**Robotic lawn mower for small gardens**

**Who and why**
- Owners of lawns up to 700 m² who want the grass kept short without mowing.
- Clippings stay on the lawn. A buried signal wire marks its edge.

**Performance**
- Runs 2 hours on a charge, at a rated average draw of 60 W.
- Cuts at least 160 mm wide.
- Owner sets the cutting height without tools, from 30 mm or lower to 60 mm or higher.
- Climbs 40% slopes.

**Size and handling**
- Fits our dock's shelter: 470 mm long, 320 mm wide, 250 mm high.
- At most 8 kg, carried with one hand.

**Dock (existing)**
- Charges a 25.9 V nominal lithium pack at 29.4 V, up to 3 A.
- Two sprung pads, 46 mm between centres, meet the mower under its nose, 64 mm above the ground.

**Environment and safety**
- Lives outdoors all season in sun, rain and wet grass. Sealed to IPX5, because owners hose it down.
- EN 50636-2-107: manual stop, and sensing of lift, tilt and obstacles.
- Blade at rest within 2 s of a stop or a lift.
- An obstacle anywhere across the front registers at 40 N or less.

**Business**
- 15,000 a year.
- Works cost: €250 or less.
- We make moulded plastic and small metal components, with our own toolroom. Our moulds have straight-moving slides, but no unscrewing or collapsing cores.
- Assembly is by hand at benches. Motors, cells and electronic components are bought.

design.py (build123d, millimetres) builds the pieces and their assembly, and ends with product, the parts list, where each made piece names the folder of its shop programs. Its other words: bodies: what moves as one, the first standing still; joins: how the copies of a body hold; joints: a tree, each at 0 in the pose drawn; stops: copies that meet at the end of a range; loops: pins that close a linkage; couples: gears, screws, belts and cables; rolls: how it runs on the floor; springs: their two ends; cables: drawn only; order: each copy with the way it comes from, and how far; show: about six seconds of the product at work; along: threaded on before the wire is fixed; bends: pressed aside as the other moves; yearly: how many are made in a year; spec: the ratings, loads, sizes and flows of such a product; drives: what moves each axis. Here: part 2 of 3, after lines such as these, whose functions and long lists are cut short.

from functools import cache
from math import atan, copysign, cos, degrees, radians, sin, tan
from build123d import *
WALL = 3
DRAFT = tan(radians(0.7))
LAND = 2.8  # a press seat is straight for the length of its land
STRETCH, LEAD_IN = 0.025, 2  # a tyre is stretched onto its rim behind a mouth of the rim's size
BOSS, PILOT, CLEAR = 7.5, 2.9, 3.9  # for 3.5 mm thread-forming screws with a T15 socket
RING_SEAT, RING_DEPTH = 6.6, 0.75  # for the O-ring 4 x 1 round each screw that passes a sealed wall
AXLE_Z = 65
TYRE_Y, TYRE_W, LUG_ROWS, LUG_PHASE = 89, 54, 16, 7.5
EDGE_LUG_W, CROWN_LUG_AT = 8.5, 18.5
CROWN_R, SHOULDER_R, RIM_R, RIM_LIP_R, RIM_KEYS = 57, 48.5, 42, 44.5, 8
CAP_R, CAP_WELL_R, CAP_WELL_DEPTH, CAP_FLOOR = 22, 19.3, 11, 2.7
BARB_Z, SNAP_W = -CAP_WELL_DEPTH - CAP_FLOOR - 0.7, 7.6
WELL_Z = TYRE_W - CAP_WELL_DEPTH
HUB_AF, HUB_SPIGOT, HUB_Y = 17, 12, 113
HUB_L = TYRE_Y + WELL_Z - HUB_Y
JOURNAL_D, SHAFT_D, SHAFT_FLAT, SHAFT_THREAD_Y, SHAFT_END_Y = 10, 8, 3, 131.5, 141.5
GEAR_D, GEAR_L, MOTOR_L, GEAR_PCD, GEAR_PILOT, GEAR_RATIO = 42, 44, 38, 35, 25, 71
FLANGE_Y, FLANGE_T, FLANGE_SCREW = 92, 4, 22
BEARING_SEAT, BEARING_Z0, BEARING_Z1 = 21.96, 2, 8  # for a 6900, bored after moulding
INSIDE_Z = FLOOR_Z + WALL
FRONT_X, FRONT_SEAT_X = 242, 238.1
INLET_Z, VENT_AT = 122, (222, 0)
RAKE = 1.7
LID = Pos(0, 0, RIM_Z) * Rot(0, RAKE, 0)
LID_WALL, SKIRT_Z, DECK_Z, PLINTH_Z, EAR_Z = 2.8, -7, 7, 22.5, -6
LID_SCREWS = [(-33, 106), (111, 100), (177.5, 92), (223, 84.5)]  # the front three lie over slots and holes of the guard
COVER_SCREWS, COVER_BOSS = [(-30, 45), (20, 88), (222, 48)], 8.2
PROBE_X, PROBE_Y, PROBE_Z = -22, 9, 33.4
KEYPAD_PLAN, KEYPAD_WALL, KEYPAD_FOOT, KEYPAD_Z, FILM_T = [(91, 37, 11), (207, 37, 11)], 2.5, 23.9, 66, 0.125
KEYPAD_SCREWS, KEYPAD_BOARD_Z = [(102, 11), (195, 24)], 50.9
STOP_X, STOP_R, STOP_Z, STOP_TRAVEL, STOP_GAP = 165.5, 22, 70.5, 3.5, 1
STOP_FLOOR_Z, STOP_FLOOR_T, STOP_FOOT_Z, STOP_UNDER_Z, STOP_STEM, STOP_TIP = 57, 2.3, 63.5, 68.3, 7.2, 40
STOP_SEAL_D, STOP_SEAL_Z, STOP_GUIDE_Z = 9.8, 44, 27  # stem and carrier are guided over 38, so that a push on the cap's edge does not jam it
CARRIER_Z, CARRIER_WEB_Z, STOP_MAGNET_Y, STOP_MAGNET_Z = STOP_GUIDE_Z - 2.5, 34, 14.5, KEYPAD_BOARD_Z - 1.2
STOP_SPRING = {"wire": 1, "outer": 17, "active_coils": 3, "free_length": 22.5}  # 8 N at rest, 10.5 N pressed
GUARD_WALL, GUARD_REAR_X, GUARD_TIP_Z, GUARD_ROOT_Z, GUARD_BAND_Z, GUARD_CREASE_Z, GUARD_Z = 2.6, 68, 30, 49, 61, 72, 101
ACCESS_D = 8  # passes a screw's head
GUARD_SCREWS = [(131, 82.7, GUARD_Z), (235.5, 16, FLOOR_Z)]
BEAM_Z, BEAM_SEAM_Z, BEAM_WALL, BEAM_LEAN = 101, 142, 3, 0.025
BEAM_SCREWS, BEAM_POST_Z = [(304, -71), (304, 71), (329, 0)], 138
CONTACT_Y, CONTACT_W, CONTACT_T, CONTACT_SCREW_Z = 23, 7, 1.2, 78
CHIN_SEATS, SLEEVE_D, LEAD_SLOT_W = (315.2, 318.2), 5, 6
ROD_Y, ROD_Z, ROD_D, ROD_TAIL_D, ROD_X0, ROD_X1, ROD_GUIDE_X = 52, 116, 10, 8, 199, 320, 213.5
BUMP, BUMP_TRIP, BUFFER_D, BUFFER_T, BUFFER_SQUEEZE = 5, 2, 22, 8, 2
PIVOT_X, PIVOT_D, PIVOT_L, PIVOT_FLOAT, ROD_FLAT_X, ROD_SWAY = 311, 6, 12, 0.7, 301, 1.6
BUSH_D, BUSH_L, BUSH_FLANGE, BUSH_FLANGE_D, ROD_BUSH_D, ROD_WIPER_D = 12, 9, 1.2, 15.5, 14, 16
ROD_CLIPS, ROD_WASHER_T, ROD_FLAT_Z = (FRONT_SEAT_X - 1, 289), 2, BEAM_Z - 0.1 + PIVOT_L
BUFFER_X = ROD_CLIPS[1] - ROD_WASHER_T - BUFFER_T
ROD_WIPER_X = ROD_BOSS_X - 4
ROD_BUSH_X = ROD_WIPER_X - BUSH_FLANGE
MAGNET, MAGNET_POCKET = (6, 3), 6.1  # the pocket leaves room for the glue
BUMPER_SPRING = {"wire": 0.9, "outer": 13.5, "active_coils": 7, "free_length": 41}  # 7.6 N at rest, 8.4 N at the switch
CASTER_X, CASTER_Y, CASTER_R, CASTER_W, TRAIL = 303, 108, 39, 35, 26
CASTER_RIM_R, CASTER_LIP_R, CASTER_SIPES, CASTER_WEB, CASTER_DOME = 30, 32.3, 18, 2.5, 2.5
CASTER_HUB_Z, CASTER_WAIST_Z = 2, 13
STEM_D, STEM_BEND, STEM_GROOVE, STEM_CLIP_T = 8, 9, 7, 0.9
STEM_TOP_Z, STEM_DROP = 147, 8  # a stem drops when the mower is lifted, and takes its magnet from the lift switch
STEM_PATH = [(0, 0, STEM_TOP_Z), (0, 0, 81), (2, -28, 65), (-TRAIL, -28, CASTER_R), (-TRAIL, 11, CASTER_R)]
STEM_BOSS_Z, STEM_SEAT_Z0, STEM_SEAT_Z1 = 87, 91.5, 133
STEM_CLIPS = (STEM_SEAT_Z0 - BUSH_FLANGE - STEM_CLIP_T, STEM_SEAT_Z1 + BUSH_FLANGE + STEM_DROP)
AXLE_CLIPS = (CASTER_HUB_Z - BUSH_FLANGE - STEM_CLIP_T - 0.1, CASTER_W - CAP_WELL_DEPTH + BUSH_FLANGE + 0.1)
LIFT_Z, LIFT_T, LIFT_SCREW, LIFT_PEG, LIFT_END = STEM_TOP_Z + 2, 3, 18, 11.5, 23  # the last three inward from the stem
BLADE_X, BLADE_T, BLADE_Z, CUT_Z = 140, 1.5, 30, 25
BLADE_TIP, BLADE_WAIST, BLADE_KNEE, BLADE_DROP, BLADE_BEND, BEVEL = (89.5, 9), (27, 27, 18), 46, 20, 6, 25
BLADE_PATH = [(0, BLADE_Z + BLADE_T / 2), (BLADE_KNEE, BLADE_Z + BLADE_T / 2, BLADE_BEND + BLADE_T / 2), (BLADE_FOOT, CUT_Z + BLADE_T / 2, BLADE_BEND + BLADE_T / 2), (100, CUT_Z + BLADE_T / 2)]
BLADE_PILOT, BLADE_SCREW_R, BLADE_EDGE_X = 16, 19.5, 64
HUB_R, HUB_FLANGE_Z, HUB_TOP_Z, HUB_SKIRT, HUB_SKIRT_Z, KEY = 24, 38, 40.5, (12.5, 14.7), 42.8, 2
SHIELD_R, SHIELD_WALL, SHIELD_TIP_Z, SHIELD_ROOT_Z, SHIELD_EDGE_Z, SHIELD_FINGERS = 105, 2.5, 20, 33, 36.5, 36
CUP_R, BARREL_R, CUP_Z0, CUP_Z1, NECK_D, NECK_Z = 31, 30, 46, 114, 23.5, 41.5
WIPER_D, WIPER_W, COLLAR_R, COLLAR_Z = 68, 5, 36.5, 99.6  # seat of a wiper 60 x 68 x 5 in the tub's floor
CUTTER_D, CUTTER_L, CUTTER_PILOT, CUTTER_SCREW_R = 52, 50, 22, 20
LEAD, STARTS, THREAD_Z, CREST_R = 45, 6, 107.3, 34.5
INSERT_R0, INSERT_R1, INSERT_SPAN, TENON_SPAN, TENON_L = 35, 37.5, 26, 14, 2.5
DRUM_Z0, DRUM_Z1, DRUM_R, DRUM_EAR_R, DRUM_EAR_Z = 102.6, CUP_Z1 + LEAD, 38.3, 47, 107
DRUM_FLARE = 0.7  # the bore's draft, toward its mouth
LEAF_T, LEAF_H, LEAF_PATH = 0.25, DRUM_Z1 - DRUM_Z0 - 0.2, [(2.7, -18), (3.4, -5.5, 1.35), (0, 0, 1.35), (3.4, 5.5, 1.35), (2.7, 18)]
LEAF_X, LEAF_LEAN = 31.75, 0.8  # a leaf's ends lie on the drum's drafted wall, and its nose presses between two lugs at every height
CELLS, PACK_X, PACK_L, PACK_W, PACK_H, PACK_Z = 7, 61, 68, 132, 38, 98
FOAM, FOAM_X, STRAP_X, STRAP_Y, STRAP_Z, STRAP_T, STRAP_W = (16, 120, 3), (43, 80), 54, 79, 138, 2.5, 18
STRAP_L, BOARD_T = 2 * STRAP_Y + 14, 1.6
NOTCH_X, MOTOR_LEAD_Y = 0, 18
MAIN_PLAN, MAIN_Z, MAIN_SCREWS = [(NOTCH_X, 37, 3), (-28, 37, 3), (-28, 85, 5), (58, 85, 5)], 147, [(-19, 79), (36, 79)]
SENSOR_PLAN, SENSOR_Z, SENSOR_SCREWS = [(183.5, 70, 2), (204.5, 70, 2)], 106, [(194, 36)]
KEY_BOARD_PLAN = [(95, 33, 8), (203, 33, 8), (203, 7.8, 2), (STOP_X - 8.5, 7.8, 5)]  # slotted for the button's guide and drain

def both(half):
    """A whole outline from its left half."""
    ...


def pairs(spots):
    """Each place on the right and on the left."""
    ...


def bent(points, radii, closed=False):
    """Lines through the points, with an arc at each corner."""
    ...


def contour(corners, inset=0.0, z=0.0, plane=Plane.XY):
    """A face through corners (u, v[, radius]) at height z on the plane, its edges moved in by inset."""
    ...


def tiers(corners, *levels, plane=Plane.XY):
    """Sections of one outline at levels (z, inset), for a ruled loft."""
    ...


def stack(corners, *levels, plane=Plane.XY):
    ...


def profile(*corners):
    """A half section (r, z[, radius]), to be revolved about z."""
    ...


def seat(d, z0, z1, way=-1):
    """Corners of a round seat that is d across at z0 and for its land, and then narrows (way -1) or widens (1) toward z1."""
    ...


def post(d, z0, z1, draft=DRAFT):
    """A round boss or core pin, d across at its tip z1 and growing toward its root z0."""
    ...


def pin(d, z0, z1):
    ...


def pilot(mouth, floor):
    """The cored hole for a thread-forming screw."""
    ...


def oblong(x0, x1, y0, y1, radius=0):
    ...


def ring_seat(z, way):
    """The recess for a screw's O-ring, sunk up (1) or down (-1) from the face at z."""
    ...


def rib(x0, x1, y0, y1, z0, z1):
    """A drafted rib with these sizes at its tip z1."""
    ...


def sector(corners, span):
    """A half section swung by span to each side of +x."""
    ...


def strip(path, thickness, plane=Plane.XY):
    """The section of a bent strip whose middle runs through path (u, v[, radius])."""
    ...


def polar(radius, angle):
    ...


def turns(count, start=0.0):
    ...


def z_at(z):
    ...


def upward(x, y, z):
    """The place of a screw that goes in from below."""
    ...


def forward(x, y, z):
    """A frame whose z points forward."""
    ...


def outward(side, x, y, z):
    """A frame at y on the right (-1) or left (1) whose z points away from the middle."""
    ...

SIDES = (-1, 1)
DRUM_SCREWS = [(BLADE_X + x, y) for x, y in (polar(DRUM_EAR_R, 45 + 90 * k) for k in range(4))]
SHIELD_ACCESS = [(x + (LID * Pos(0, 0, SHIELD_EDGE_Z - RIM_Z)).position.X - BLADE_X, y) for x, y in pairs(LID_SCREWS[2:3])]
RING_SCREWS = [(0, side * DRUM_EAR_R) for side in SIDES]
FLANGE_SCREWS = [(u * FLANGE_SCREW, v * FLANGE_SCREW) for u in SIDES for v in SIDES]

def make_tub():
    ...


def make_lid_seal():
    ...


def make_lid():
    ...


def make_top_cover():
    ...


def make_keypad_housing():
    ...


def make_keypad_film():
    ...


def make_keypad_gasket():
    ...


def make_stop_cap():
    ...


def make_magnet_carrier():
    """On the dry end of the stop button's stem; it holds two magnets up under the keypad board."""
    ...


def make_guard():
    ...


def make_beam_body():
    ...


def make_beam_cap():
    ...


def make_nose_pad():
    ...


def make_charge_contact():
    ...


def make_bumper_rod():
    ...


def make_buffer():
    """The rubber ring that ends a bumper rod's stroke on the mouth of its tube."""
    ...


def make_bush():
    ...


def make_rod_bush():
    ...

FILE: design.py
# ---- Casters
def caster_stem(side):
    points = [Vector(x, side * y, z) for x, y, z in STEM_PATH]
    with BuildPart() as stem:
        with BuildSketch(Plane.XY.offset(points[0].Z)):
            Circle(STEM_D / 2)
        sweep(path=bent(points, [STEM_BEND] * len(points)))
        chamfer([stem.edges().sort_by(Axis.Z)[-1], stem.faces().filter_by(Plane.XZ)[0].edge()], 0.5)
        axle = outward(side, -TRAIL, -CASTER_W / 2, CASTER_R)
        for place, z in [(Pos(), z) for z in STEM_CLIPS] + [(axle, z) for z in AXLE_CLIPS]:
            add(place * (pin(STEM_D + 1, z - 0.025, z + STEM_CLIP_T + 0.025) - pin(STEM_GROOVE, z - 1, z + 2)), mode=Mode.SUBTRACT)
        r, floor = MAGNET_POCKET / 2, STEM_TOP_Z - MAGNET[1]
        revolve(profile((0, STEM_TOP_Z), (r, STEM_TOP_Z), (r, floor), (0, floor - r * tan(radians(31)))), Axis.Z, mode=Mode.SUBTRACT)  # drilled for the magnet
    return stem.part


@cache
def make_right_stem():
    return caster_stem(-1)


@cache
def make_left_stem():
    return caster_stem(1)


def wheel_face(face, lip_r, web):
    """Half section of a wheel's closed face, with the well that its cap covers."""
    floor = face - CAP_WELL_DEPTH
    return [(0, floor), (CAP_WELL_R, floor), (CAP_WELL_R + 0.2, face - 1), (CAP_R + 0.5, face - 1), (CAP_R + 2.5, face), (lip_r, face, 1.2), (lip_r, face - web),
            (CAP_WELL_R + 4.5, face - web), (CAP_WELL_R + 2.5, face - web - 1.5), (CAP_WELL_R + 2.3, floor - CAP_FLOOR), (0, floor - CAP_FLOOR)]


def cap_windows(face):
    """Two windows for the cap's snap arms."""
    floor = face - CAP_WELL_DEPTH
    return [turn * sector([(CAP_WELL_R - 3, floor - CAP_FLOOR - 1), (CAP_WELL_R, floor - CAP_FLOOR - 1), (CAP_WELL_R, floor + 0.1), (CAP_WELL_R - 3, floor + 0.1)], 15) for turn in turns(2)]


def spoke(r0, r1, z0, face, web):
    """A rib from the hub to the barrel, stepped round the cap's well."""
    under = face - CAP_WELL_DEPTH - 1
    step = contour([(r0, z0), (r1, z0), (r1, face - web + 1), (CAP_WELL_R + 1.5, face - web + 1), (CAP_WELL_R + 1.2, under), (r0, under)], z=-3, plane=Plane.XZ)
    return rib(r0, r1, -0.7, 0.7, face, z0) & Solid.extrude(step, (0, -6, 0))


@cache
def make_caster_core():
    with BuildPart() as core:
        revolve(profile(*wheel_face(CASTER_W, CASTER_LIP_R, CASTER_WEB)), Axis.Z)
        revolve(profile((CASTER_RIM_R - 2.9, CASTER_W - 2), (CASTER_RIM_R, CASTER_W - 2), (CASTER_RIM_R, CASTER_W - CASTER_WEB - LAND), (CASTER_RIM_R - 0.6, CASTER_WEB), (CASTER_RIM_R - 2.4, CASTER_WEB)), Axis.Z)
        add(post(16.2, CASTER_W - CAP_WELL_DEPTH - 1, CASTER_HUB_Z, 2 * DRAFT))
        with Locations(*turns(6, 30)):
            add(spoke(7.5, CASTER_RIM_R - 1.2, 7, CASTER_W, CASTER_WEB))
        top = CASTER_W - CAP_WELL_DEPTH
        revolve(profile((0, CASTER_HUB_Z), *seat(BUSH_D, CASTER_HUB_Z, CASTER_WAIST_Z), *seat(BUSH_D, top, CASTER_WAIST_Z)[1::-1], (0, top)), Axis.Z, mode=Mode.SUBTRACT)
        add(cap_windows(CASTER_W), mode=Mode.SUBTRACT)
    return core.part


@cache
def make_caster_disc():
    inner = CASTER_RIM_R - 2.45
    with BuildPart() as part:
        revolve(profile((8.35, -CASTER_DOME), (17, -CASTER_DOME, 60), (CASTER_LIP_R - 3, 0), (CASTER_LIP_R, 0, 1.2), (CASTER_LIP_R, CASTER_WEB), (inner, CASTER_WEB), (inner - 0.3, 5), (inner - 1.8, 5),
                        (inner - 1.9, CASTER_WEB - 0.7), (17, CASTER_WEB - CASTER_DOME, 50), (10.1, CASTER_WEB - CASTER_DOME), (10, CASTER_WEB), (8.35, CASTER_WEB)), Axis.Z)
    return part.part


@cache
def make_caster_tyre():
    mid, lip, mouth, bore = CASTER_W / 2, CASTER_LIP_R + 0.1, CASTER_RIM_R - 0.04, CASTER_RIM_R * (1 - STRETCH)
    with BuildPart() as tyre:
        with BuildSketch(Plane.XZ):
            with BuildLine():
                tread = ThreePointArc((lip + 1, 0.5), (CASTER_R, mid), (lip + 1, CASTER_W - 0.5))
                Polyline(tread @ 1, (lip, CASTER_W - 0.5), (lip, CASTER_W - CASTER_WEB), (mouth, CASTER_W - CASTER_WEB), (mouth, CASTER_W - CASTER_WEB - LAND / 3), (bore, CASTER_W - CASTER_WEB - LAND),
                         (bore - 0.6, CASTER_WEB), (lip, CASTER_WEB), (lip, 0.5), tread @ 0)
            make_face()
        revolve(axis=Axis.Z)
        for way in SIDES:  # staggered sipes on both shoulders
            sipe = [(CASTER_R + 1, mid + way * 1.5), (CASTER_R - 0.7, mid + way * 2.5), (CASTER_R - 2.9, mid + way * 11), (CASTER_R - 2.9, mid + way * 14), (CASTER_R + 1, mid + way * 14)]
            with Locations(*turns(CASTER_SIPES, 5 + 5 * way)):
                add(stack(sipe, (-0.8, 0), (0.8, 0), plane=Plane.XZ), mode=Mode.SUBTRACT)
    return tyre.part


@cache
def make_hub_cap():
    r = CAP_WELL_R - 0.15
    with BuildPart() as cap:
        revolve(profile((0, 2), (CAP_R, 1.5, 1.2), (CAP_R, -1), (r + 0.1, -1), (r, -4), (r - 1.5, -4), (r - 1.6, -0.4), (0, -0.4)), Axis.Z)
        with Locations(*turns(2)):  # snap arms; their barbs' backs slope at 45 degrees, so that the cap can be prised off
            add(sector([(r - 1.5, -4), (r, -4), (r - 0.1, BARB_Z + 0.85), (r + 0.75, BARB_Z), (r + 0.75, BARB_Z - 0.5), (r - 0.5, BARB_Z - 3), (r - 1.35, BARB_Z - 3)], 20) & rib(15, 25, -SNAP_W / 2, SNAP_W / 2, 0, BARB_Z - 4))
    return cap.part


# ---- Drive wheels
def rim_keys(play=0.0):
    return [turn * stack(oblong(RIM_R - 2.2, RIM_R + 1.2, -1.5, 1.5), (-1 if play else 5, -play + 0.25), (TYRE_W - 2, -play - 0.3)) for turn in turns(RIM_KEYS)]


def lug_dimple(half):
    """The shallow recess in a lug's top."""
    return stack(oblong(-half, half, -1.6, 1.6), (AXLE_Z - 0.8, 0.2), (AXLE_Z + 1, -0.3))


@cache
def make_drive_tyre():
    pitch, mid, root, bore = 360 / LUG_ROWS, TYRE_W / 2, SHOULDER_R + 1, RIM_R * (1 - STRETCH)
    edge_lugs = []
    for k in range(LUG_ROWS):
        edge_lugs += [polar(AXLE_Z, k * pitch - 3), polar(AXLE_Z, k * pitch + 3), (*polar(root, k * pitch + 6.3), 4), (*polar(root, (k + 1) * pitch - 6.3), 4)]
    with BuildPart() as shoulder:
        extrude(contour(edge_lugs, z=-EDGE_LUG_W / 2), EDGE_LUG_W, dir=(0, 0, 1))
        with Locations(*[turn * forward(0, 0, 0) for turn in turns(LUG_ROWS)]):
            add(lug_dimple(2.4), mode=Mode.SUBTRACT)
    with BuildPart() as crown_lug:
        extrude(contour(both([(AXLE_Z - 0.1, 3.3), (CROWN_R + 1, 4.6, 7), (CROWN_R - 5.5, 10.4)])), 10, both=True)
        extrude(contour(both([(AXLE_Z + 0.4, 5.5), (CROWN_R - 6, 8.2)]), plane=Plane.XZ), 12, both=True, mode=Mode.INTERSECT)
        add(forward(0, 0, 0) * lug_dimple(3.6), mode=Mode.SUBTRACT)
    with BuildPart() as tyre:
        with BuildSketch(Plane.XZ):
            with BuildLine():
                crown = ThreePointArc((SHOULDER_R, 0), (CROWN_R, mid), (SHOULDER_R, TYRE_W))
                Polyline(crown @ 1, (RIM_R - 2, TYRE_W), (RIM_R - 2, 0), crown @ 0)
            make_face()
        revolve(axis=Axis.Z)
        rows = ((TYRE_W, -1, 0), (0, 1, pitch / 2))  # the two sides are staggered
        add([z_at(edge + way * EDGE_LUG_W / 2) * Rot(0, 0, phase) * shoulder.part for edge, way, phase in rows])
        revolve(profile((0, -1), (bore - 0.6, -1), (bore, TYRE_W - WALL - LAND - LEAD_IN), (RIM_R - 0.04, TYRE_W - WALL - LAND), (RIM_R - 0.04, TYRE_W - WALL), (RIM_LIP_R + 0.1, TYRE_W - WALL), (RIM_LIP_R + 0.1, TYRE_W + 1), (0, TYRE_W + 1)), Axis.Z, mode=Mode.SUBTRACT)
        add(rim_keys(0.05), mode=Mode.SUBTRACT)
        with Locations(*[z_at(edge + way * CROWN_LUG_AT) * turn for edge, way, phase in rows for turn in turns(LUG_ROWS, phase)]):
            add(crown_lug.part)
    return tyre.part


def hexagon(across_flats, radius=0.0):
    return [(*polar(across_flats / 2 / cos(radians(30)), 30 + 60 * k), radius) for k in range(6)]


@cache
def make_drive_rim():
    mouth, floor = HUB_Y - TYRE_Y, WELL_Z - CAP_FLOOR
    with BuildPart() as rim:
        revolve(profile(*wheel_face(TYRE_W, RIM_LIP_R, WALL)), Axis.Z)
        revolve(profile((RIM_R - 3.3, TYRE_W - 2), (RIM_R, TYRE_W - 2), (RIM_R, TYRE_W - WALL - LAND), (RIM_R - 0.55, 2), (RIM_R - 1.1, 1), (RIM_R - 2.75, 1)), Axis.Z)
        add(rim_keys())
        loft(tiers(hexagon(HUB_AF + 6, 3), (mouth, 0), (floor + 1, -0.2)), ruled=True)
        with Locations(*turns(6, 30)):
            add(spoke(11, RIM_R - 1.5, mouth + 1, TYRE_W, WALL))
        loft(tiers(hexagon(HUB_AF, 0.6), (mouth - 1, -0.15), (floor, 0.02)), ruled=True, mode=Mode.SUBTRACT)
        add([pin(HUB_SPIGOT + 0.2, floor - 1, TYRE_W), *cap_windows(TYRE_W)], mode=Mode.SUBTRACT)
    return rim.part


def flat_shaft(z0, z1, play=0.0):
    """The gearbox's 8 mm shaft with its flat."""
    return pin(SHAFT_D + play, z0, z1).split(Plane.YZ.offset(SHAFT_FLAT + play / 2), Keep.BOTTOM)


@cache
def make_wheel_hub():
    with BuildPart() as hub:
        extrude(contour(hexagon(HUB_AF, 1)), HUB_L - CAP_FLOOR, dir=(0, 0, 1))
        add(pin(HUB_SPIGOT, 0, HUB_L))  # reaches through the rim, so that the nut clamps steel on steel
        add(flat_shaft(-1, HUB_L + 1, 0.06), mode=Mode.SUBTRACT)
    return hub.part


@cache
def make_motor_flange():
    half = FLANGE_SCREW + 4.6
    with BuildPart() as flange:
        loft(tiers(oblong(-half, half, -half, half, 5), (0, 0), (FLANGE_T, 0.1)), ruled=True)
        revolve(profile((0, 1), (14.1, 1), (14, 12, 1.5), (11.6, 12), (11.5, 14.5), (0, 14.5)), Axis.Z)
        # Gearbox pilot, seat of a 6900 bearing, seat of the lip seal
        revolve(profile((0, -1), (GEAR_PILOT / 2 + 0.05, -1), (GEAR_PILOT / 2 + 0.05, BEARING_Z0), (BEARING_SEAT / 2 + 0.4, BEARING_Z0), (BEARING_SEAT / 2, BEARING_Z0 + 0.4),
                        (BEARING_SEAT / 2, BEARING_Z1), (7.9, BEARING_Z1), (7.9, 10.5), *seat(18, 10.5, 14.1, 1), (9.4, 14.5), (0, 14.5)), Axis.Z, mode=Mode.SUBTRACT)
        revolve(profile((22.3, -1), (25, -1), (25, 1.5), (22.3, 1.5)), Axis.Z, mode=Mode.SUBTRACT)  # O-ring 45 x 2
        with Locations(*FLANGE_SCREWS):
            Cylinder(CLEAR / 2, 12, mode=Mode.SUBTRACT)
        with PolarLocations(GEAR_PCD / 2, 4):
            Cylinder(1.7, 12, mode=Mode.SUBTRACT)
            add(ring_seat(0, 1), mode=Mode.SUBTRACT)
    return flange.part


# ---- Cutting unit and height adjuster
def thread(r0, w0, r1, w1, z, span):
    """One start of the height thread, w0 wide at r0 and w1 at r1, passing +x at z."""
    rise = LEAD * span / 360
    section = profile((r0, z - rise - w0 / 2), (r1, z - rise - w1 / 2), (r1, z - rise + w1 / 2), (r0, z - rise + w0 / 2))
    helix = Edge.make_helix(LEAD, 2 * rise, r0, (0, 0, z - rise))
    return Solid.sweep(section, helix, is_frenet=True).rotate(Axis.Z, -span)


@cache
def make_motor_cup():
    lug = thread(CUP_R - 1, 5.17, CREST_R, 2.6, THREAD_Z, 30) & stack([(20, -14.3), (40, -13.3), (40, 13.3), (20, 14.3)], (DRUM_Z0, 0), (CUP_Z1, 0))
    floor = CUP_Z0 + WALL
    with BuildPart() as cup:
        revolve(profile((9.3, NECK_Z), (NECK_D / 2 - 0.1, NECK_Z), (NECK_D / 2, CUP_Z0), (BARREL_R - 0.6, CUP_Z0), (BARREL_R, CUP_Z0 + 1.6), (BARREL_R, DRUM_Z0), (CUP_R, DRUM_Z0), (CUP_R, CUP_Z1),
                        (BARREL_R - 2.5, CUP_Z1), (BARREL_R - 3.3, floor, 1), (CUTTER_PILOT / 2 + 0.05, floor), (CUTTER_PILOT / 2 + 0.05, floor - 2), (6, floor - 2), (6, NECK_Z + 4), *seat(18, NECK_Z + 4, NECK_Z + 0.3, 1)), Axis.Z)
        with Locations(*turns(STARTS, 30)):
            add(lug)
        with Locations(Pos(0, 0, CUP_Z0)), PolarLocations(CUTTER_SCREW_R, 4):
            Cylinder(2.2, 10, mode=Mode.SUBTRACT)
            add(ring_seat(WALL, -1), mode=Mode.SUBTRACT)
    return cup.part


def tenon(z0, z1, play=0.0):
    """An insert's back with its two chamfered ends, or with play a slot for one."""
    inner, outer = INSERT_R0 - play, INSERT_R1 + play
    levels = ((z0, 0), (z1, 0)) if play else ((z0, 0.6), (z0 + 1, 0), (z1 - 1, 0), (z1, 0.6))
    section = [(inner + off, z) for z, off in levels] + [(outer - off, z) for z, off in levels[::-1]]
    return sector(section, 30) & stack(oblong(20, 40, -TENON_SPAN / 2, TENON_SPAN / 2), *((z, off - play) for z, off in levels))


@cache
def make_thread_insert():
    half = INSERT_R0 * sin(radians(INSERT_SPAN))
    with BuildPart() as insert:
        add(sector([(INSERT_R0, DRUM_Z0), (INSERT_R1, DRUM_Z0), (INSERT_R1, DRUM_Z1), (INSERT_R0, DRUM_Z1)], 36))
        add([thread(INSERT_R0 + 0.5, 4.97, CUP_R + 0.5, 2.69, THREAD_Z + k * LEAD / STARTS, 34) for k in range(STARTS + 1)])
        loft(tiers(oblong(-half, half, DRUM_Z0, DRUM_Z1), (26, 0), (40, 0), plane=Plane.YZ), ruled=True, mode=Mode.INTERSECT)
        add(tenon(DRUM_Z0 - TENON_L, DRUM_Z1 + TENON_L))
    return insert.part


@cache
def make_guide_ring():
    with BuildPart() as ring:
        # The skirt is piloted on the tub's collar, which holds the wiper, and stays clear of the floor
        revolve(profile((BARREL_R + 0.15, COLLAR_Z), (COLLAR_R + 0.25, COLLAR_Z), (COLLAR_R + 0.3, INSIDE_Z + 1), (COLLAR_R + 0.8, INSIDE_Z + 0.4), (COLLAR_R + 2.5, INSIDE_Z + 0.4), (COLLAR_R + 2.6, COLLAR_Z),
                        (42, COLLAR_Z), (41.9, DRUM_Z0), (BARREL_R + 0.45, DRUM_Z0), (BARREL_R + 0.15, DRUM_Z0 - 0.3)), Axis.Z)
        with Locations(*turns(2, 90)):
            add(stack(oblong(DRUM_R - 1, DRUM_EAR_R + 4.5, -4.5, 4.5, 4), (COLLAR_Z, 0), (DRUM_Z0, 0.1)))
        with Locations(*RING_SCREWS):
            add(post(BOSS, DRUM_Z0 - 1, DRUM_EAR_Z))
            add(pilot(DRUM_EAR_Z + 1, COLLAR_Z), mode=Mode.SUBTRACT)
        with Locations(*turns(3, 60)):
            add(tenon(COLLAR_Z, DRUM_Z0 + 1, 0.06), mode=Mode.SUBTRACT)
    return ring.part


@cache
def make_drum():
    top = DRUM_Z1 + WALL
    with BuildPart() as gussets:
        for side in SIDES:
            loft([contour(oblong(DRUM_R + 1, reach, side * (4.5 - half), side * (4.5 + half)), z=DRUM_EAR_Z + z) for z, reach, half in ((2.5, DRUM_EAR_R + 1, 0.75), (18, DRUM_R + 2.2, 0.55))], ruled=True)
    with BuildPart() as drum:
        revolve(profile((DRUM_R + DRUM_FLARE, DRUM_Z0), (DRUM_R + 3, DRUM_Z0), (DRUM_R + 3.1, DRUM_EAR_Z), (DRUM_R + 2.35, top, 1.5), (CUP_R - 3, top), (CUP_R - 3, DRUM_Z1), (DRUM_R, DRUM_Z1)), Axis.Z)
        with Locations(*turns(4, 45), *turns(2, 90)):  # four ears for the tub, two for the guide ring
            add(stack([(DRUM_R + 1.2, -5.5), (DRUM_EAR_R + 5, -5.5, 5), (DRUM_EAR_R + 5, 5.5, 5), (DRUM_R + 1.2, 5.5)], (DRUM_EAR_Z, 0), (DRUM_EAR_Z + WALL, 0.1)))
            add(gussets.part)
            add(Pos(DRUM_EAR_R, 0) * pin(CLEAR, 100, 120), mode=Mode.SUBTRACT)
        with Locations(*turns(3, 31.5), *turns(3, -31.5)):  # each detent leaf's ends lie between two of these
            add(rib(36.4, DRUM_R + 1.2, -0.6, 0.6, DRUM_Z1 + 1, DRUM_Z0))
        with Locations(*turns(3, 60)):
            add(tenon(DRUM_Z1 - 1, top + 1, 0.06), mode=Mode.SUBTRACT)
    return drum.part


@cache
def make_detent_leaf():
    with BuildPart() as leaf:
        extrude(strip(LEAF_PATH, LEAF_T), LEAF_H, dir=(0, 0, 1))
    return leaf.part


def shield_line(wall=0.0):
    """The shield's upper face from its axis to its edge, or with wall the underside."""
    return [(0, CUP_Z0 - wall), (86 - 0.2 * wall, CUP_Z0 - wall, 12 - wall), (SHIELD_R - 1.1 * wall, SHIELD_EDGE_Z - 0.5 * wall)]


@cache
def make_shield():
    gap = [(-4.6, SHIELD_TIP_Z - 1), (4.6, SHIELD_TIP_Z - 1), (4.1, SHIELD_ROOT_Z, 2), (-4.1, SHIELD_ROOT_Z, 2)]
    with BuildPart() as shield:
        revolve(profile(*shield_line(), (SHIELD_R - 0.2, SHIELD_TIP_Z), (SHIELD_R - SHIELD_WALL, SHIELD_TIP_Z), *shield_line(SHIELD_WALL)[::-1]), Axis.Z)
        with Locations(*turns(SHIELD_FINGERS)):
            add(stack(gap, (SHIELD_R - 5, 0), (SHIELD_R + 2, 0), plane=Plane.YZ), mode=Mode.SUBTRACT)
        with Locations(Pos(0, 0, CUP_Z0)):
            Cylinder(NECK_D / 2 + 0.1, 10, mode=Mode.SUBTRACT)
            with PolarLocations(CUTTER_SCREW_R, 2):
                Cylinder(2.2, 10, mode=Mode.SUBTRACT)
            with PolarLocations(CUTTER_SCREW_R, 2, 90):  # round the heads of the two screws that keep the motor in its cup
                Cylinder(4.1, 10, mode=Mode.SUBTRACT)
        with Locations(*SHIELD_ACCESS):  # a driver reaches two of the lid's screws through these
            add(pin(ACCESS_D, SHIELD_ROOT_Z, CUP_Z0 + 1), mode=Mode.SUBTRACT)
    return shield.part


BLADE_TOP_Z = BLADE_Z + BLADE_T

@cache
def make_blade_hub():
    inner, outer = HUB_SKIRT
    with BuildPart() as hub:
        revolve(profile((SHAFT_D / 2, BLADE_Z), (BLADE_PILOT / 2 - 0.4, BLADE_Z), (BLADE_PILOT / 2, BLADE_Z + 0.4), (BLADE_PILOT / 2, BLADE_TOP_Z), (HUB_R - 0.4, BLADE_TOP_Z), (HUB_R, BLADE_TOP_Z + 0.4),
                        (HUB_R, HUB_FLANGE_Z - 0.4), (HUB_R - 0.4, HUB_FLANGE_Z), (outer, HUB_FLANGE_Z), (outer, HUB_SKIRT_Z), (inner, HUB_SKIRT_Z), (inner, HUB_TOP_Z), (SHAFT_D / 2 + 0.4, HUB_TOP_Z), (SHAFT_D / 2, HUB_TOP_Z - 0.4)), Axis.Z)
        extrude(contour(oblong(0, SHAFT_D / 2 + KEY / 2, -KEY / 2, KEY / 2), z=BLADE_Z), 15, dir=(0, 0, 1), mode=Mode.SUBTRACT)  # keyway to DIN 6885
        with PolarLocations(BLADE_SCREW_R, 4, 45):
            add(pin(4, BLADE_Z, HUB_TOP_Z), mode=Mode.SUBTRACT)  # M4
    return hub.part


def blade_half_width(x):
    return BLADE_WAIST[1] + (BLADE_TIP[1] - BLADE_WAIST[1]) * (x - BLADE_WAIST[0]) / (BLADE_TIP[0] - BLADE_WAIST[0])


def star(arm):
    """Four arms from the corners of the one along +x."""
    return [(x * c - y * s, x * s + y * c, *r) for c, s in ((1, 0), (0, 1), (-1, 0), (0, -1)) for x, y, *r in arm]


def bevel_edge(side, start=BLADE_EDGE_X):
    """The cutting edge on one side of the arm along +x; the steel lies to its left."""
    return [(x, side * blade_half_width(x)) for x in (start, BLADE_TIP[0] + 3)][::-side]


@cache
def make_blade():
    joggle = strip(BLADE_PATH, BLADE_T, Plane.XZ)
    with BuildPart() as blade:
        with Locations(*turns(4)):
            add(Solid.extrude(Pos(0, -40) * joggle, (0, 80, 0)))
        extrude(contour(star([(BLADE_TIP[0], -BLADE_TIP[1], 1), (*BLADE_TIP, 1), BLADE_WAIST])), 40, dir=(0, 0, 1), mode=Mode.INTERSECT)
        for side in SIDES:
            a, b = (Vector(x, y, CUT_Z) for x, y in bevel_edge(side))
            wedge = contour([(-1, -tan(radians(BEVEL))), (6, 6 * tan(radians(BEVEL))), (-1, 6 * tan(radians(BEVEL)))], plane=Plane(a, x_dir=(a.Y - b.Y, b.X - a.X, 0), z_dir=b - a))
            with Locations(*turns(4)):
                add(Solid.extrude(wedge, b - a), mode=Mode.SUBTRACT)
        add(pin(BLADE_PILOT + 0.1, CUT_Z, 40), mode=Mode.SUBTRACT)
        with PolarLocations(BLADE_SCREW_R, 4, 45):
            add(pin(4.4, CUT_Z, 40), mode=Mode.SUBTRACT)
    return blade.part


# ---- Battery holder and boards
@cache
def make_battery_strap():
    with BuildPart() as strap:
        with BuildSketch():
            RectangleRounded(STRAP_W, STRAP_L, 4)
            with GridLocations(1, 2 * STRAP_Y, 1, 2):
                Circle(2, mode=Mode.SUBTRACT)
        extrude(amount=STRAP_T)
    return strap.part


@cache
def make_battery_pad():
    with BuildPart() as pad:
        with BuildSketch():
            RectangleRounded(*FOAM[:2], 2)
        extrude(amount=FOAM[2])
    return pad.part


def board(plan, screws):
    with BuildPart() as pcb:
        extrude(contour(both(plan)), BOARD_T, dir=(0, 0, 1))
        with Locations(*pairs(screws)):
            Cylinder(CLEAR / 2, 6, mode=Mode.SUBTRACT)
    return pcb.part


@cache
def make_main_board():
    with BuildPart() as pcb:
        add(board(MAIN_PLAN, MAIN_SCREWS))
        for name, ways in SIDE_SOCKETS.items():
            with Locations(ON_MAIN[name] * Pos(VH_PIN_ROW, 0, -MAIN_TOP)), GridLocations(1, VH, 1, ways):
                Cylinder(VH_HOLE / 2, 6, mode=Mode.SUBTRACT)
    return pcb.part


@cache
def make_sensor_board():
    return board(SENSOR_PLAN, SENSOR_SCREWS)


@cache
def make_keypad_board():
    return board(KEY_BOARD_PLAN, KEYPAD_SCREWS)


@cache
def make_bumper_spring():
    return ring(BUMPER_SPRING["outer"] - 2 * BUMPER_SPRING["wire"], BUMPER_SPRING["outer"], 0, ROD_CLIPS[0] - ROD_GUIDE_X - BUSH_FLANGE)


@cache
def make_stop_spring():
    return ring(STOP_SPRING["outer"] - 2 * STOP_SPRING["wire"], STOP_SPRING["outer"], 0, STOP_UNDER_Z - STOP_FLOOR_Z)


# ---- Bought parts, each to the sizes of its name
def ring(bore, outside, z0, z1):
    with BuildPart() as part:
        revolve(profile((bore / 2, z0), (outside / 2, z0), (outside / 2, z1), (bore / 2, z1)), Axis.Z)
    return part.part


@cache
def disc(d, height):
    with BuildPart() as part:
        Cylinder(d / 2, height, align=(Align.CENTER, Align.CENTER, Align.MIN))
    return part.part


@cache
def tapping_screw(length):
    with BuildPart() as screw:
        revolve(profile((0, -length), (0.35, -length), (1.75, 2.8 - length), (1.75, 0), (3.3, 0), (3.3, 1.7), (2.25, 2.9), (0, 2.9)), Axis.Z)
        extrude(contour(hexagon(2.8), z=1.2), 2, dir=(0, 0, 1), mode=Mode.SUBTRACT)
    return screw.part


@cache
def socket_screw(d, length, head, height, key, button=True):
    crown = [(head / 2, 0.15 * height), (0.44 * head, 0.45 * height), (0.29 * head, 0.85 * height), (0.2 * head + 0.4, height)] if button else [(head / 2, height - 0.3), (head / 2 - 0.3, height)]
    with BuildPart() as screw:
        revolve(profile((0, -length), (0.39 * d, -length), (d / 2, 0.12 * d - length), (d / 2, 0), (head / 2, 0), *crown, (0, height)), Axis.Z)
        extrude(contour(hexagon(key), z=0.4 * height), height, dir=(0, 0, 1), mode=Mode.SUBTRACT)
    return screw.part


@cache
def nut(d, across_flats, height, collar=0.0):
    with BuildPart() as part:
        extrude(contour(hexagon(across_flats)), height, dir=(0, 0, 1))
        if collar:
            add(post(0.8 * across_flats, height, height + collar, 0.07 * across_flats / collar))
        Cylinder(d / 2, 30, mode=Mode.SUBTRACT)
    return part.part


@cache
def e_clip(groove, outside, thickness):
    with BuildPart() as clip:
        add(ring(groove, outside, 0, thickness))
        extrude(contour(oblong(0, outside, -0.43 * groove, 0.43 * groove)), thickness, dir=(0, 0, 1), mode=Mode.SUBTRACT)
    return clip.part


@cache
def shoulder_screw():
    r, length = PIVOT_D / 2, PIVOT_L + 9.5
    with BuildPart() as screw:
        revolve(profile((0, -length), (1.95, -length), (2.5, 0.6 - length), (2.5, -PIVOT_L), (r, -PIVOT_L), (r, 0), (5, 0), (5, 4.1), (4.6, 4.5), (0, 4.5)), Axis.Z)
        extrude(contour(hexagon(3), z=2), 3, dir=(0, 0, 1), mode=Mode.SUBTRACT)
    return screw.part


@cache
def o_ring(bore, cord):
    with BuildPart() as seal:
        Torus((bore + cord) / 2, cord / 2)
    return seal.part


@cache
def lip_seal(shaft, outside, width):
    r, out = shaft / 2, outside / 2
    with BuildPart() as seal:
        revolve(profile((out + 0.15, 0), (out + 0.15, width), (r + 0.5, width), (r - 0.15, 1), (r + 1, 0.6), (r + 1.5, width - 1.2), (out - 1.2, width - 1.2), (out - 1.2, 0)), Axis.Z)
    return seal.part


@cache
def cup_wiper():
    """The lower lip scrapes the barrel, the upper one seals."""
    out, lip = WIPER_D / 2 + 0.15, BARREL_R - 0.6
    with BuildPart() as wiper:
        revolve(profile((out, 0), (out, WIPER_W), (out - 1.3, WIPER_W), (out - 2, 3.4), (BARREL_R + 1, WIPER_W - 0.3), (lip, WIPER_W - 0.6), (BARREL_R + 0.7, WIPER_W / 2), (lip, 0.2), (BARREL_R + 0.6, 0)), Axis.Z)
    return wiper.part


@cache
def lift_switch():
    """Its Hall element lies on the z axis, and its tail along +y."""
    with BuildPart() as switch:
        extrude(contour(oblong(-5.5, 5.5, -5.5, LIFT_END, 2)), LIFT_T, dir=(0, 0, 1))
        add([Pos(0, LIFT_SCREW) * pin(CLEAR, 0, LIFT_T), Pos(0, LIFT_PEG) * pin(2.4, 0, LIFT_T)], mode=Mode.SUBTRACT)
    return switch.part


@cache
def gearbox_housing():
    with BuildPart() as housing:
        revolve(profile((JOURNAL_D / 2 + 0.05, 1.4), (8.5, 1.4), (8.5, 2), (GEAR_PILOT / 2, 2), (GEAR_PILOT / 2, 0), (GEAR_D / 2, 0, 0.5), (GEAR_D / 2, -GEAR_L), (5, -GEAR_L), (5, 3 - GEAR_L), (16.5, 3 - GEAR_L), (16.5, -9),
                        (JOURNAL_D / 2 + 0.05, -9)), Axis.Z)
        with PolarLocations(GEAR_PCD / 2, 4):
            add(pin(3, -7, 0), mode=Mode.SUBTRACT)
    return housing.part


@cache
def gearbox_output():
    shoulder, thread_start, end = (y - FLANGE_Y for y in (HUB_Y, SHAFT_THREAD_Y, SHAFT_END_Y))
    with BuildPart() as output:
        revolve(profile((0, -32), (4.3, -32), (4.3, -40), (16, -40), (16, -9.1), (JOURNAL_D / 2, -9.1), (JOURNAL_D / 2, shoulder), (0, shoulder)), Axis.Z)
        add([flat_shaft(shoulder, thread_start), pin(6, thread_start, end)])
    return output.part


@cache
def wheel_stator():
    front, back = -GEAR_L, -GEAR_L - MOTOR_L
    with BuildPart() as stator:
        revolve(profile((2.55, front), (GEAR_D / 2, front, 0.8), (GEAR_D / 2, back, 2), (0, back), (0, back + 2), (2.55, back + 2), (2.55, back + 8), (11.5, back + 8), (11.5, front - 5), (2.55, front - 5)), Axis.Z)
    return stator.part


@cache
def wheel_rotor():
    front, back = -GEAR_L, -GEAR_L - MOTOR_L
    with BuildPart() as rotor:
        revolve(profile((0, back + 2.1), (2.5, back + 2.1), (2.5, back + 8.1), (11, back + 8.1), (11, front - 5.1), (2.5, front - 5.1), (2.5, -41), (4, -41), (4, -33), (0, -33)), Axis.Z)
    return rotor.part


CUTTER_Z0, CUTTER_Z1 = CUP_Z0 + WALL, CUP_Z0 + WALL + CUTTER_L


@cache
def blade_stator():
    low, high = CUTTER_Z0, CUTTER_Z1
    with BuildPart() as stator:
        revolve(profile((5.05, low - 2), (CUTTER_PILOT / 2, low - 2), (CUTTER_PILOT / 2, low), (CUTTER_D / 2, low, 0.8), (CUTTER_D / 2, high, 2), (0, high), (0, high - 2), (5.05, high - 2),
                        (5.05, high - 9), (14.5, high - 9), (14.5, low + 8), (5.05, low + 8)), Axis.Z)
        with PolarLocations(CUTTER_SCREW_R, 4):
            add(pin(4, low, low + 9), mode=Mode.SUBTRACT)
    return stator.part


KEY_PLAN = oblong(SHAFT_D / 2 - 1.2, SHAFT_D / 2 + 0.8, -KEY / 2, KEY / 2)


@cache
def blade_key():
    with BuildPart() as key:
        extrude(contour(KEY_PLAN, z=HUB_TOP_Z - 9), 8, dir=(0, 0, 1))
    return key.part


@cache
def blade_rotor():
    low, high, end = CUTTER_Z0, CUTTER_Z1, BLADE_Z + 0.5
    with BuildPart() as rotor:
        revolve(profile((2, end), (SHAFT_D / 2, end), (SHAFT_D / 2, HUB_TOP_Z), (5, HUB_TOP_Z), (5, low + 8.1), (14, low + 8.1), (14, high - 9.1), (5, high - 9.1), (5, high - 2.1), (0, high - 2.1), (0, end + 13), (2, end + 13)), Axis.Z)
        add(blade_key(), mode=Mode.SUBTRACT)
    return rotor.part


@cache
def battery():
    """Two layers of seven 18650 cells in a shrink sleeve."""
    pitch = (PACK_W - PACK_H / 2) / (CELLS - 1)
    with BuildPart() as pack:
        with BuildSketch(Plane.YZ):
            with GridLocations(pitch, PACK_H / 2 - 0.2, CELLS, 2):
                Circle(PACK_H / 4 + 0.1)
            RectangleRounded(PACK_W - 2, PACK_H - 2.4, 8)
        extrude(amount=PACK_L / 2, both=True)
    return pack.part


# The M12 connector to IEC 61076-2-101, measured from the inside of the tub's wall
INLET_THREAD, INLET_FLOOR, COUPLING_Z, COUPLING_END = 19, 9, 11.5, 50


@cache
def inlet():
    with BuildPart() as part:
        revolve(profile((0, -9), (6.5, -9), (6.5, -4), (9.5, -4), (9.5, 0), (7.9, 0), (7.9, -RING_DEPTH), (6.5, -RING_DEPTH), (6.5, 0), (6, 0), (6, INLET_THREAD), (4.5, INLET_THREAD), (4.5, INLET_FLOOR), (0, INLET_FLOOR)), Axis.Z)
    return part.part


@cache
def coupling():
    with BuildPart() as part:
        revolve(profile((0, INLET_FLOOR + 0.5), (4.4, INLET_FLOOR + 0.5), (4.4, INLET_THREAD), (6, INLET_THREAD), (6, COUPLING_Z), (7.25, COUPLING_Z), (7.25, 23), (6.7, 23), (6.7, 40, 2), (4, COUPLING_END), (0, COUPLING_END)), Axis.Z)
    return part.part


@cache
def ring_terminal():
    with BuildPart() as lug:
        add(ring(3.2, 8, 0, 0.6))
        extrude(contour(oblong(3, 7, -1.4, 1.4)), 0.6, dir=(0, 0, 1))
        add(forward(0, 0, 1.5) * pin(3, 5.5, 10))
    return lug.part


# Connectors as (pitch, ways): JST VH enter from the side along -x, JST PH from above
VH, PH = 3.96, 2.0
VH_PIN_ROW, VH_HOLE = -9.5, 1.7  # from the socket's mouth


def connector_size(pitch, ways):
    """Width, thickness and depth of a socket."""
    return ((ways - 1) * pitch + 3.9, 8.5, 10) if pitch == VH else ((ways - 1) * pitch + 3.9, 4.5, 6)


def mouth(pitch):
    """The frame in which a plug goes down into its socket."""
    return forward(-10, 0, 4.25) if pitch == VH else Pos()


def plug_body(pitch, ways, play=0.0):
    width, thick, depth = connector_size(pitch, ways)
    corners = [(0.7 - thick / 2, 0.7 - width / 2), (thick / 2 - 0.7, 0.7 - width / 2), (thick / 2 - 0.7, width / 2 - 0.7), (1.7 - thick / 2, width / 2 - 0.7), (0.7 - thick / 2, width / 2 - 1.7)]
    return mouth(pitch) * stack(corners, (1.5, play), (1.35 * depth, play))


@cache
def socket(pitch, ways):
    width, thick, depth = connector_size(pitch, ways)
    with BuildPart() as part:
        add(mouth(pitch) * stack(oblong(-thick / 2, thick / 2, -width / 2, width / 2), (0, 0), (depth, 0)))
        add(plug_body(pitch, ways), mode=Mode.SUBTRACT)
    return part.part


@cache
def plug(pitch, ways):
    with BuildPart() as part:
        add(plug_body(pitch, ways, -0.01))
    return part.part


# ---- Places
MAIN_TOP, SENSOR_TOP = MAIN_Z + BOARD_T, SENSOR_Z + BOARD_T
FRONT_EDGE = MAIN_PLAN[-1][0]
SOCKETS = {  # x, y and turn on the main board
    "right motor": (NOTCH_X, -MOTOR_LEAD_Y, 180), "left motor": (NOTCH_X, MOTOR_LEAD_Y, 180), "blade": (FRONT_EDGE, 2, 0), "battery": (FRONT_EDGE, -34, 0), "beam": (FRONT_EDGE, -60, 0),
    "keypad": (52, 35, 0), "sensor": (52, 60, 0), "rain": (-20, 56, 0),
}
SIDE_SOCKETS = {"right motor": 8, "left motor": 8, "blade": 9, "battery": 3, "beam": 5}  # ways
SENSOR_SOCKET, KEYPAD_SOCKET = (194, 0), (128, 10)
ON_MAIN = {name: Pos(x, y, MAIN_TOP) * Rot(0, 0, turn) for name, (x, y, turn) in SOCKETS.items()}
MOTOR_SOCKETS = [ON_MAIN["right motor"], ON_MAIN["left motor"]]
KEYPAD_SOCKETS = [ON_MAIN["keypad"], LID * upward(*KEYPAD_SOCKET, KEYPAD_BOARD_Z)]
SENSOR_SOCKETS = [ON_MAIN["sensor"], Pos(*SENSOR_SOCKET, SENSOR_TOP)]
FLANGES = [outward(side, 0, FLANGE_Y, AXLE_Z) for side in SIDES]
WHEELS = [outward(side, 0, TYRE_Y, AXLE_Z) * Rot(0, 0, -side * LUG_PHASE) for side in SIDES]
CASTERS = [outward(side, CASTER_X - TRAIL, CASTER_Y - CASTER_W / 2, CASTER_R) for side in SIDES]
SWIVELS = [Pos(CASTER_X, side * CASTER_Y) for side in SIDES]
LIFT_SWITCHES = [at * z_at(LIFT_Z) * turn for at, turn in zip(SWIVELS, turns(2))]
INLET = forward(FRONT_SEAT_X, 0, INLET_Z)
RODS = [forward(0, side * ROD_Y, ROD_Z) for side in SIDES]
CUTTER, STOP, FLIP = Pos(BLADE_X, 0), LID * Pos(STOP_X, 0), Rot(180, 0, 0)
CONTACT_SCREWS = [forward(0, side * CONTACT_Y, CONTACT_SCREW_Z) for side in SIDES]
PROBES = [LID * Pos(spot) for spot in pairs([(PROBE_X, PROBE_Y)])]
LID_UNDER = PLINTH_Z - LID_WALL
SPRING_X0, SPRING_X1, MOTOR_BACK_Y = ROD_GUIDE_X + BUSH_FLANGE, ROD_CLIPS[0], FLANGE_Y - GEAR_L - MOTOR_L


if __name__ == "__main__":
    short_screw, screw, screw_ring, terminal_nut = tapping_screw(9.5), tapping_screw(13), o_ring(4, 1), nut(3, 5.5, 2.4, 1.6)
    assembly = Compound(children=[
        Location() * make_tub(),  # Tub-1
        Pos(*VENT_AT, INSIDE_Z) * disc(12, 0.3),  # Vent-1
        INLET * inlet(),  # Inlet-1
        INLET * z_at(-RING_DEPTH / 2) * o_ring(13, 1),  # Inlet O-ring-1
        forward(FRONT_X, 0, INLET_Z) * nut(12, 18, 6),  # Inlet nut-1
        INLET * coupling(),  # Beam coupling-1
        Location() * make_guard(),  # Guard-1
        *[upward(x, y, z - GUARD_WALL) * screw for x, y, z in pairs(GUARD_SCREWS)],  # Guard screw

        *[at * make_motor_flange() for at in FLANGES],  # Motor flange
        *[at * z_at(0.75) * o_ring(45, 2) for at in FLANGES],  # Flange O-ring
        *[at * Pos(*spot, FLANGE_T) * screw for at in FLANGES for spot in FLANGE_SCREWS],  # Flange screw
        *[at * turn * Pos(GEAR_PCD / 2, 0, RING_DEPTH / 2) * screw_ring for at in FLANGES for turn in turns(4)],  # Screw O-ring
        *[at * gearbox_housing() for at in FLANGES],  # Gearbox housing
        *[at * Rot(0, 0, -side * LUG_PHASE) * gearbox_output() for side, at in zip(SIDES, FLANGES)],  # Gearbox output
        *[at * wheel_stator() for at in FLANGES],  # Wheel stator
        *[at * wheel_rotor() for at in FLANGES],  # Wheel rotor
        *[at * turn * Pos(GEAR_PCD / 2, 0, FLANGE_T) * socket_screw(3, 10, 5.5, 3, 2.5, False) for at in FLANGES for turn in turns(4)],  # Gearbox screw
        *[at * z_at(BEARING_Z0) * ring(14.4, 22, 0, 6) for at in FLANGES],  # Bearing outer ring
        *[at * z_at(BEARING_Z0) * ring(JOURNAL_D, 13.8, 0, 6) for at in FLANGES],  # Bearing inner ring
        *[at * z_at(10.5) * lip_seal(JOURNAL_D, 18, 4) for at in FLANGES],  # Axle seal
        *[at * z_at(HUB_Y - TYRE_Y) * make_wheel_hub() for at in WHEELS],  # Wheel hub
        *[at * make_drive_rim() for at in WHEELS],  # Drive rim
        *[at * make_drive_tyre() for at in WHEELS],  # Drive tyre
        *[at * z_at(WELL_Z) * ring(6.4, 18, 0, 1.6) for at in WHEELS],  # Wheel washer
        *[at * z_at(WELL_Z + 1.6) * nut(6, 10, 5.2, 1.8) for at in WHEELS],  # Wheel nut
        *[at * z_at(TYRE_W) * make_hub_cap() for at in WHEELS],  # Hub cap

        CUTTER * z_at(COLLAR_Z - WIPER_W) * cup_wiper(),  # Cup wiper-1
        CUTTER * make_guide_ring(),  # Guide ring-1
        CUTTER * make_drum(),  # Drum-1
        *[Pos(*spot, DRUM_EAR_Z + WALL) * screw for spot in DRUM_SCREWS],  # Drum screw
        *[CUTTER * Pos(*spot, DRUM_EAR_Z + WALL) * short_screw for spot in RING_SCREWS],  # Ring screw
        *[CUTTER * turn * make_thread_insert() for turn in turns(3, 60)],  # Thread insert
        *[CUTTER * turn * Pos(LEAF_X, 0, DRUM_Z0) * Rot(0, -LEAF_LEAN, 0) * make_detent_leaf() for turn in turns(3)],  # Detent leaf
        CUTTER * make_motor_cup(),  # Motor cup-1
        CUTTER * z_at(NECK_Z + 4) * FLIP * lip_seal(10, 18, 4),  # Spindle seal-1
        *[CUTTER * turn * Pos(CUTTER_SCREW_R, 0, CUTTER_Z0 - RING_DEPTH / 2) * screw_ring for turn in turns(4)],  # Screw O-ring
        CUTTER * blade_stator(),  # Blade stator-1
        CUTTER * blade_rotor(),  # Blade rotor-1
        *[CUTTER * turn * upward(CUTTER_SCREW_R, 0, CUP_Z0) * socket_screw(4, 10, 7.6, 2.2, 2.5) for turn in turns(2, 90)],  # Motor screw
        CUTTER * make_shield(),  # Shield-1
        *[CUTTER * turn * upward(CUTTER_SCREW_R, 0, CUP_Z0 - SHIELD_WALL) * socket_screw(4, 12, 7.6, 2.2, 2.5) for turn in turns(2)],  # Cutter screw
        CUTTER * blade_key(),  # Key-1
        CUTTER * make_blade_hub(),  # Blade hub-1
        CUTTER * z_at(BLADE_Z - 1) * ring(4.3, 12, 0, 1),  # Wide washer-1
        CUTTER * upward(0, 0, BLADE_Z - 1) * socket_screw(4, 12, 7.6, 2.2, 2.5),  # Cutter screw-3
        CUTTER * make_blade(),  # Blade-1
        *[CUTTER * turn * upward(BLADE_SCREW_R, 0, BLADE_Z) * socket_screw(4, 8, 7.6, 2.2, 2.5) for turn in turns(4, 45)],  # Blade screw

        *[at * z_at(ROD_BUSH_X) * make_rod_bush() for at in RODS],  # Rod bush
        *[at * z_at(ROD_GUIDE_X) * make_bush() for at in RODS],  # Bush
        *[at * z_at(ROD_WIPER_X) * lip_seal(ROD_D, ROD_WIPER_D, 4) for at in RODS],  # Rod wiper
        *[at * z_at(SPRING_X0) * make_bumper_spring() for at in RODS],  # Bumper spring
        *[at * make_bumper_rod() for at in RODS],  # Bumper rod
        *[at * z_at(x) * e_clip(ROD_TAIL_D, 16, 1) for x in ROD_CLIPS for at in RODS],  # Rod clip
        *[at * z_at(BUFFER_X + BUFFER_T) * ring(10.5, 20, 0, ROD_WASHER_T) for at in RODS],  # Rod washer
        *[at * z_at(BUFFER_X) * make_buffer() for at in RODS],  # Buffer
        *[at * z_at(ROD_X0) * disc(*MAGNET) for at in RODS],  # Magnet
        *[upward(PIVOT_X, side * ROD_Y, ROD_FLAT_Z - PIVOT_L) * shoulder_screw() for side in SIDES],  # Pivot screw
        Location() * make_beam_body(),  # Beam body-1
        Location() * make_beam_cap(),  # Beam cap-1
        *[upward(x, y, BEAM_POST_Z - BEAM_WALL) * screw for x, y in BEAM_SCREWS],  # Beam screw
        Location() * make_nose_pad(),  # Nose pad-1
        *[Pos(0, side * CONTACT_Y) * make_charge_contact() for side in SIDES],  # Charge contact
        *[at * z_at(CHIN_SEATS[0] - CONTACT_T) * FLIP * socket_screw(3, 12, 5.7, 1.65, 2) for at in CONTACT_SCREWS],  # Contact screw
        *[at * z_at(CHIN_SEATS[0]) * ring(3.2, SLEEVE_D, 0, 3) for at in CONTACT_SCREWS],  # Contact sleeve
        *[at * z_at(CHIN_SEATS[1]) * Rot(0, 0, 180) * ring_terminal() for at in CONTACT_SCREWS],  # Ring terminal
        *[at * z_at(CHIN_SEATS[1] + 0.6) * ring(3.2, 7, 0, 0.5) for at in CONTACT_SCREWS],  # Wave washer
        *[at * z_at(CHIN_SEATS[1] + 1.1) * terminal_nut for at in CONTACT_SCREWS],  # Terminal nut
        *[at * lift_switch() for at in LIFT_SWITCHES],  # Lift switch
        *[at * Pos(0, LIFT_SCREW, LIFT_T) * short_screw for at in LIFT_SWITCHES],  # Switch screw

        *[at * end * make_bush() for at in SWIVELS for end in (upward(0, 0, STEM_SEAT_Z0), z_at(STEM_SEAT_Z1))],  # Bush
        SWIVELS[0] * make_right_stem(),  # Right stem-1
        SWIVELS[1] * make_left_stem(),  # Left stem-1
        *[at * z_at(z) * e_clip(STEM_GROOVE, 14, STEM_CLIP_T) for at in SWIVELS for z in STEM_CLIPS],  # Stem clip
        *[at * z_at(z) * e_clip(STEM_GROOVE, 14, STEM_CLIP_T) for at in CASTERS for z in AXLE_CLIPS],  # Stem clip
        *[at * z_at(STEM_TOP_Z - MAGNET[1]) * disc(*MAGNET) for at in SWIVELS],  # Magnet
        *[at * make_caster_core() for at in CASTERS],  # Caster core
        *[at * make_caster_disc() for at in CASTERS],  # Caster disc
        *[at * make_caster_tyre() for at in CASTERS],  # Caster tyre
        *[at * end * make_bush() for at in CASTERS for end in (upward(0, 0, CASTER_HUB_Z), z_at(CASTER_W - CAP_WELL_DEPTH))],  # Bush
        *[at * z_at(CASTER_W) * make_hub_cap() for at in CASTERS],  # Hub cap

        *[Pos(x, 0, INSIDE_Z) * make_battery_pad() for x in FOAM_X],  # Battery pad
        Pos(PACK_X, 0, PACK_Z + PACK_H / 2) * battery(),  # Battery-1
        Pos(STRAP_X, 0, STRAP_Z - FOAM[2]) * make_battery_pad(),  # Battery pad-3
        Pos(STRAP_X, 0, STRAP_Z) * make_battery_strap(),  # Battery strap-1
        *[Pos(STRAP_X, side * STRAP_Y, STRAP_Z + STRAP_T) * screw for side in SIDES],  # Strap screw
        z_at(MAIN_Z) * make_main_board(),  # Main board-1
        *[Pos(*spot, MAIN_TOP) * short_screw for spot in pairs(MAIN_SCREWS)],  # Board screw
        z_at(SENSOR_Z) * make_sensor_board(),  # Sensor board-1
        *[Pos(*spot, SENSOR_TOP) * short_screw for spot in pairs(SENSOR_SCREWS)],  # Board screw
        *[at * socket(VH, 8) for at in MOTOR_SOCKETS],  # Motor socket
        *[at * plug(VH, 8) for at in MOTOR_SOCKETS],  # Motor plug
        ON_MAIN["blade"] * socket(VH, 9),  # Blade socket-1
        ON_MAIN["blade"] * plug(VH, 9),  # Blade plug-1
        ON_MAIN["battery"] * socket(VH, 3),  # Battery socket-1
        ON_MAIN["battery"] * plug(VH, 3),  # Battery plug-1
        ON_MAIN["beam"] * socket(VH, 5),  # Beam socket-1
        ON_MAIN["beam"] * plug(VH, 5),  # Beam plug-1
        *[at * socket(PH, 10) for at in KEYPAD_SOCKETS],  # Keypad socket
        *[at * plug(PH, 10) for at in KEYPAD_SOCKETS],  # Keypad plug
        *[at * socket(PH, 6) for at in SENSOR_SOCKETS],  # Sensor socket
        *[at * plug(PH, 6) for at in SENSOR_SOCKETS],  # Sensor plug
        ON_MAIN["rain"] * socket(PH, 2),  # Rain socket-1
        ON_MAIN["rain"] * plug(PH, 2),  # Rain plug-1

        LID * make_lid_seal(),  # Lid seal-1
        LID * make_lid(),  # Lid-1
        *[LID * upward(x, y, EAR_Z - WALL) * screw for x, y in pairs(LID_SCREWS)],  # Lid screw
        *[LID * Pos(*spot, PLINTH_Z - RING_DEPTH / 2) * screw_ring for spot in pairs(COVER_SCREWS + [(PROBE_X, PROBE_Y)])],  # Screw O-ring
        LID * make_top_cover(),  # Top cover-1
        *[LID * upward(x, y, LID_UNDER) * screw for x, y in pairs(COVER_SCREWS)],  # Cover screw
        *[at * z_at(PROBE_Z) * socket_screw(3, 20, 5.7, 1.65, 2) for at in PROBES],  # Rain probe
        *[at * upward(0, 0, LID_UNDER) * Rot(0, 0, -90) * ring_terminal() for at in PROBES],  # Ring terminal
        *[at * upward(0, 0, LID_UNDER - 0.6) * terminal_nut for at in PROBES],  # Terminal nut
        LID * z_at(PLINTH_Z) * make_keypad_gasket(),  # Keypad gasket-1
        LID * make_keypad_housing(),  # Keypad housing-1
        LID * z_at(KEYPAD_Z - FILM_T) * make_keypad_film(),  # Keypad film-1
        LID * z_at(KEYPAD_BOARD_Z) * make_keypad_board(),  # Keypad board-1
        *[LID * upward(x, y, KEYPAD_BOARD_Z - LID_WALL) * screw for x, y in pairs(KEYPAD_SCREWS)],  # Keypad screw
        STOP * make_stop_cap(),  # Stop cap-1
        STOP * z_at(STOP_FLOOR_Z) * make_stop_spring(),  # Stop spring-1
        STOP * z_at(STOP_SEAL_Z - 0.75) * o_ring(7, 1.5),  # Stop O-ring-1
        STOP * make_magnet_carrier(),  # Magnet carrier-1
        *[STOP * Pos(0, side * STOP_MAGNET_Y, STOP_MAGNET_Z - MAGNET[1]) * disc(*MAGNET) for side in SIDES],  # Magnet
        STOP * upward(0, 0, CARRIER_Z) * tapping_screw(25),  # Stop screw-1
    ])


# ---- The product
def made(folder, material, finish, **more):
    return {"folder": folder, "material": material, "finish": finish, **more}


def bought(name, material, finish, grams, **more):
    return {"bought": name, "material": material, "finish": finish, "grams": grams, **more}


def tapped(d, pitch, start, end, male=False):
    return {"male": male, "d": d, "pitch": pitch, "from": list(start), "to": list(end)}


def copies(name, *numbers):
    """With one number, that many copies; with two, from the first to the last."""
    return [f"{name}-{k}" for k in range(numbers[0] if numbers[1:] else 1, numbers[-1] + 1)]


def put(names, way=None, travel=60, **more):
    step = {"put": [names] if isinstance(names, str) else names, **more}
    return {**step, "from": list(way), "travel": travel} if way else step


def world(place, *point):
    return list((place * Pos(*point)).position)


UP, DOWN, AHEAD, BACK = (0, 0, 1), (0, 0, -1), (1, 0, 0), (-1, 0, 0)
LID_UP = (sin(radians(RAKE)), 0, cos(radians(RAKE)))
LID_DOWN = tuple(-v for v in LID_UP)
HANDS = ((1, "right", -1), (2, "left", 1))
BLACK, GLOSS, DARK, GREY, LIGHT = "#1c1c1e plastic", "#0b0b0d glossy plastic", "#444448 plastic", "#555558 plastic", "#747477 plastic"
GEARMOTOR = "brushless motor 42 mm 24 V 26 W with Hall sensors and planetary gearbox 71:1, stepped stainless shaft"
BLADE_MOTOR = "brushless motor 52 mm 24 V 63 W 4000 rpm with Hall sensors, thermistor and two ball bearings, stainless shaft"
TAPPING, SHORT_TAPPING = {"bought": "TAPPING 3.5x13", "finish": "stainless steel"}, {"bought": "TAPPING 3.5x9.5", "finish": "stainless steel"}
CONNECTORS = {"Motor": ("VH", 8), "Blade": ("VH", 9), "Battery": ("VH", 3), "Beam": ("VH", 5), "Keypad": ("PH", 10), "Sensor": ("PH", 6), "Rain": ("PH", 2)}
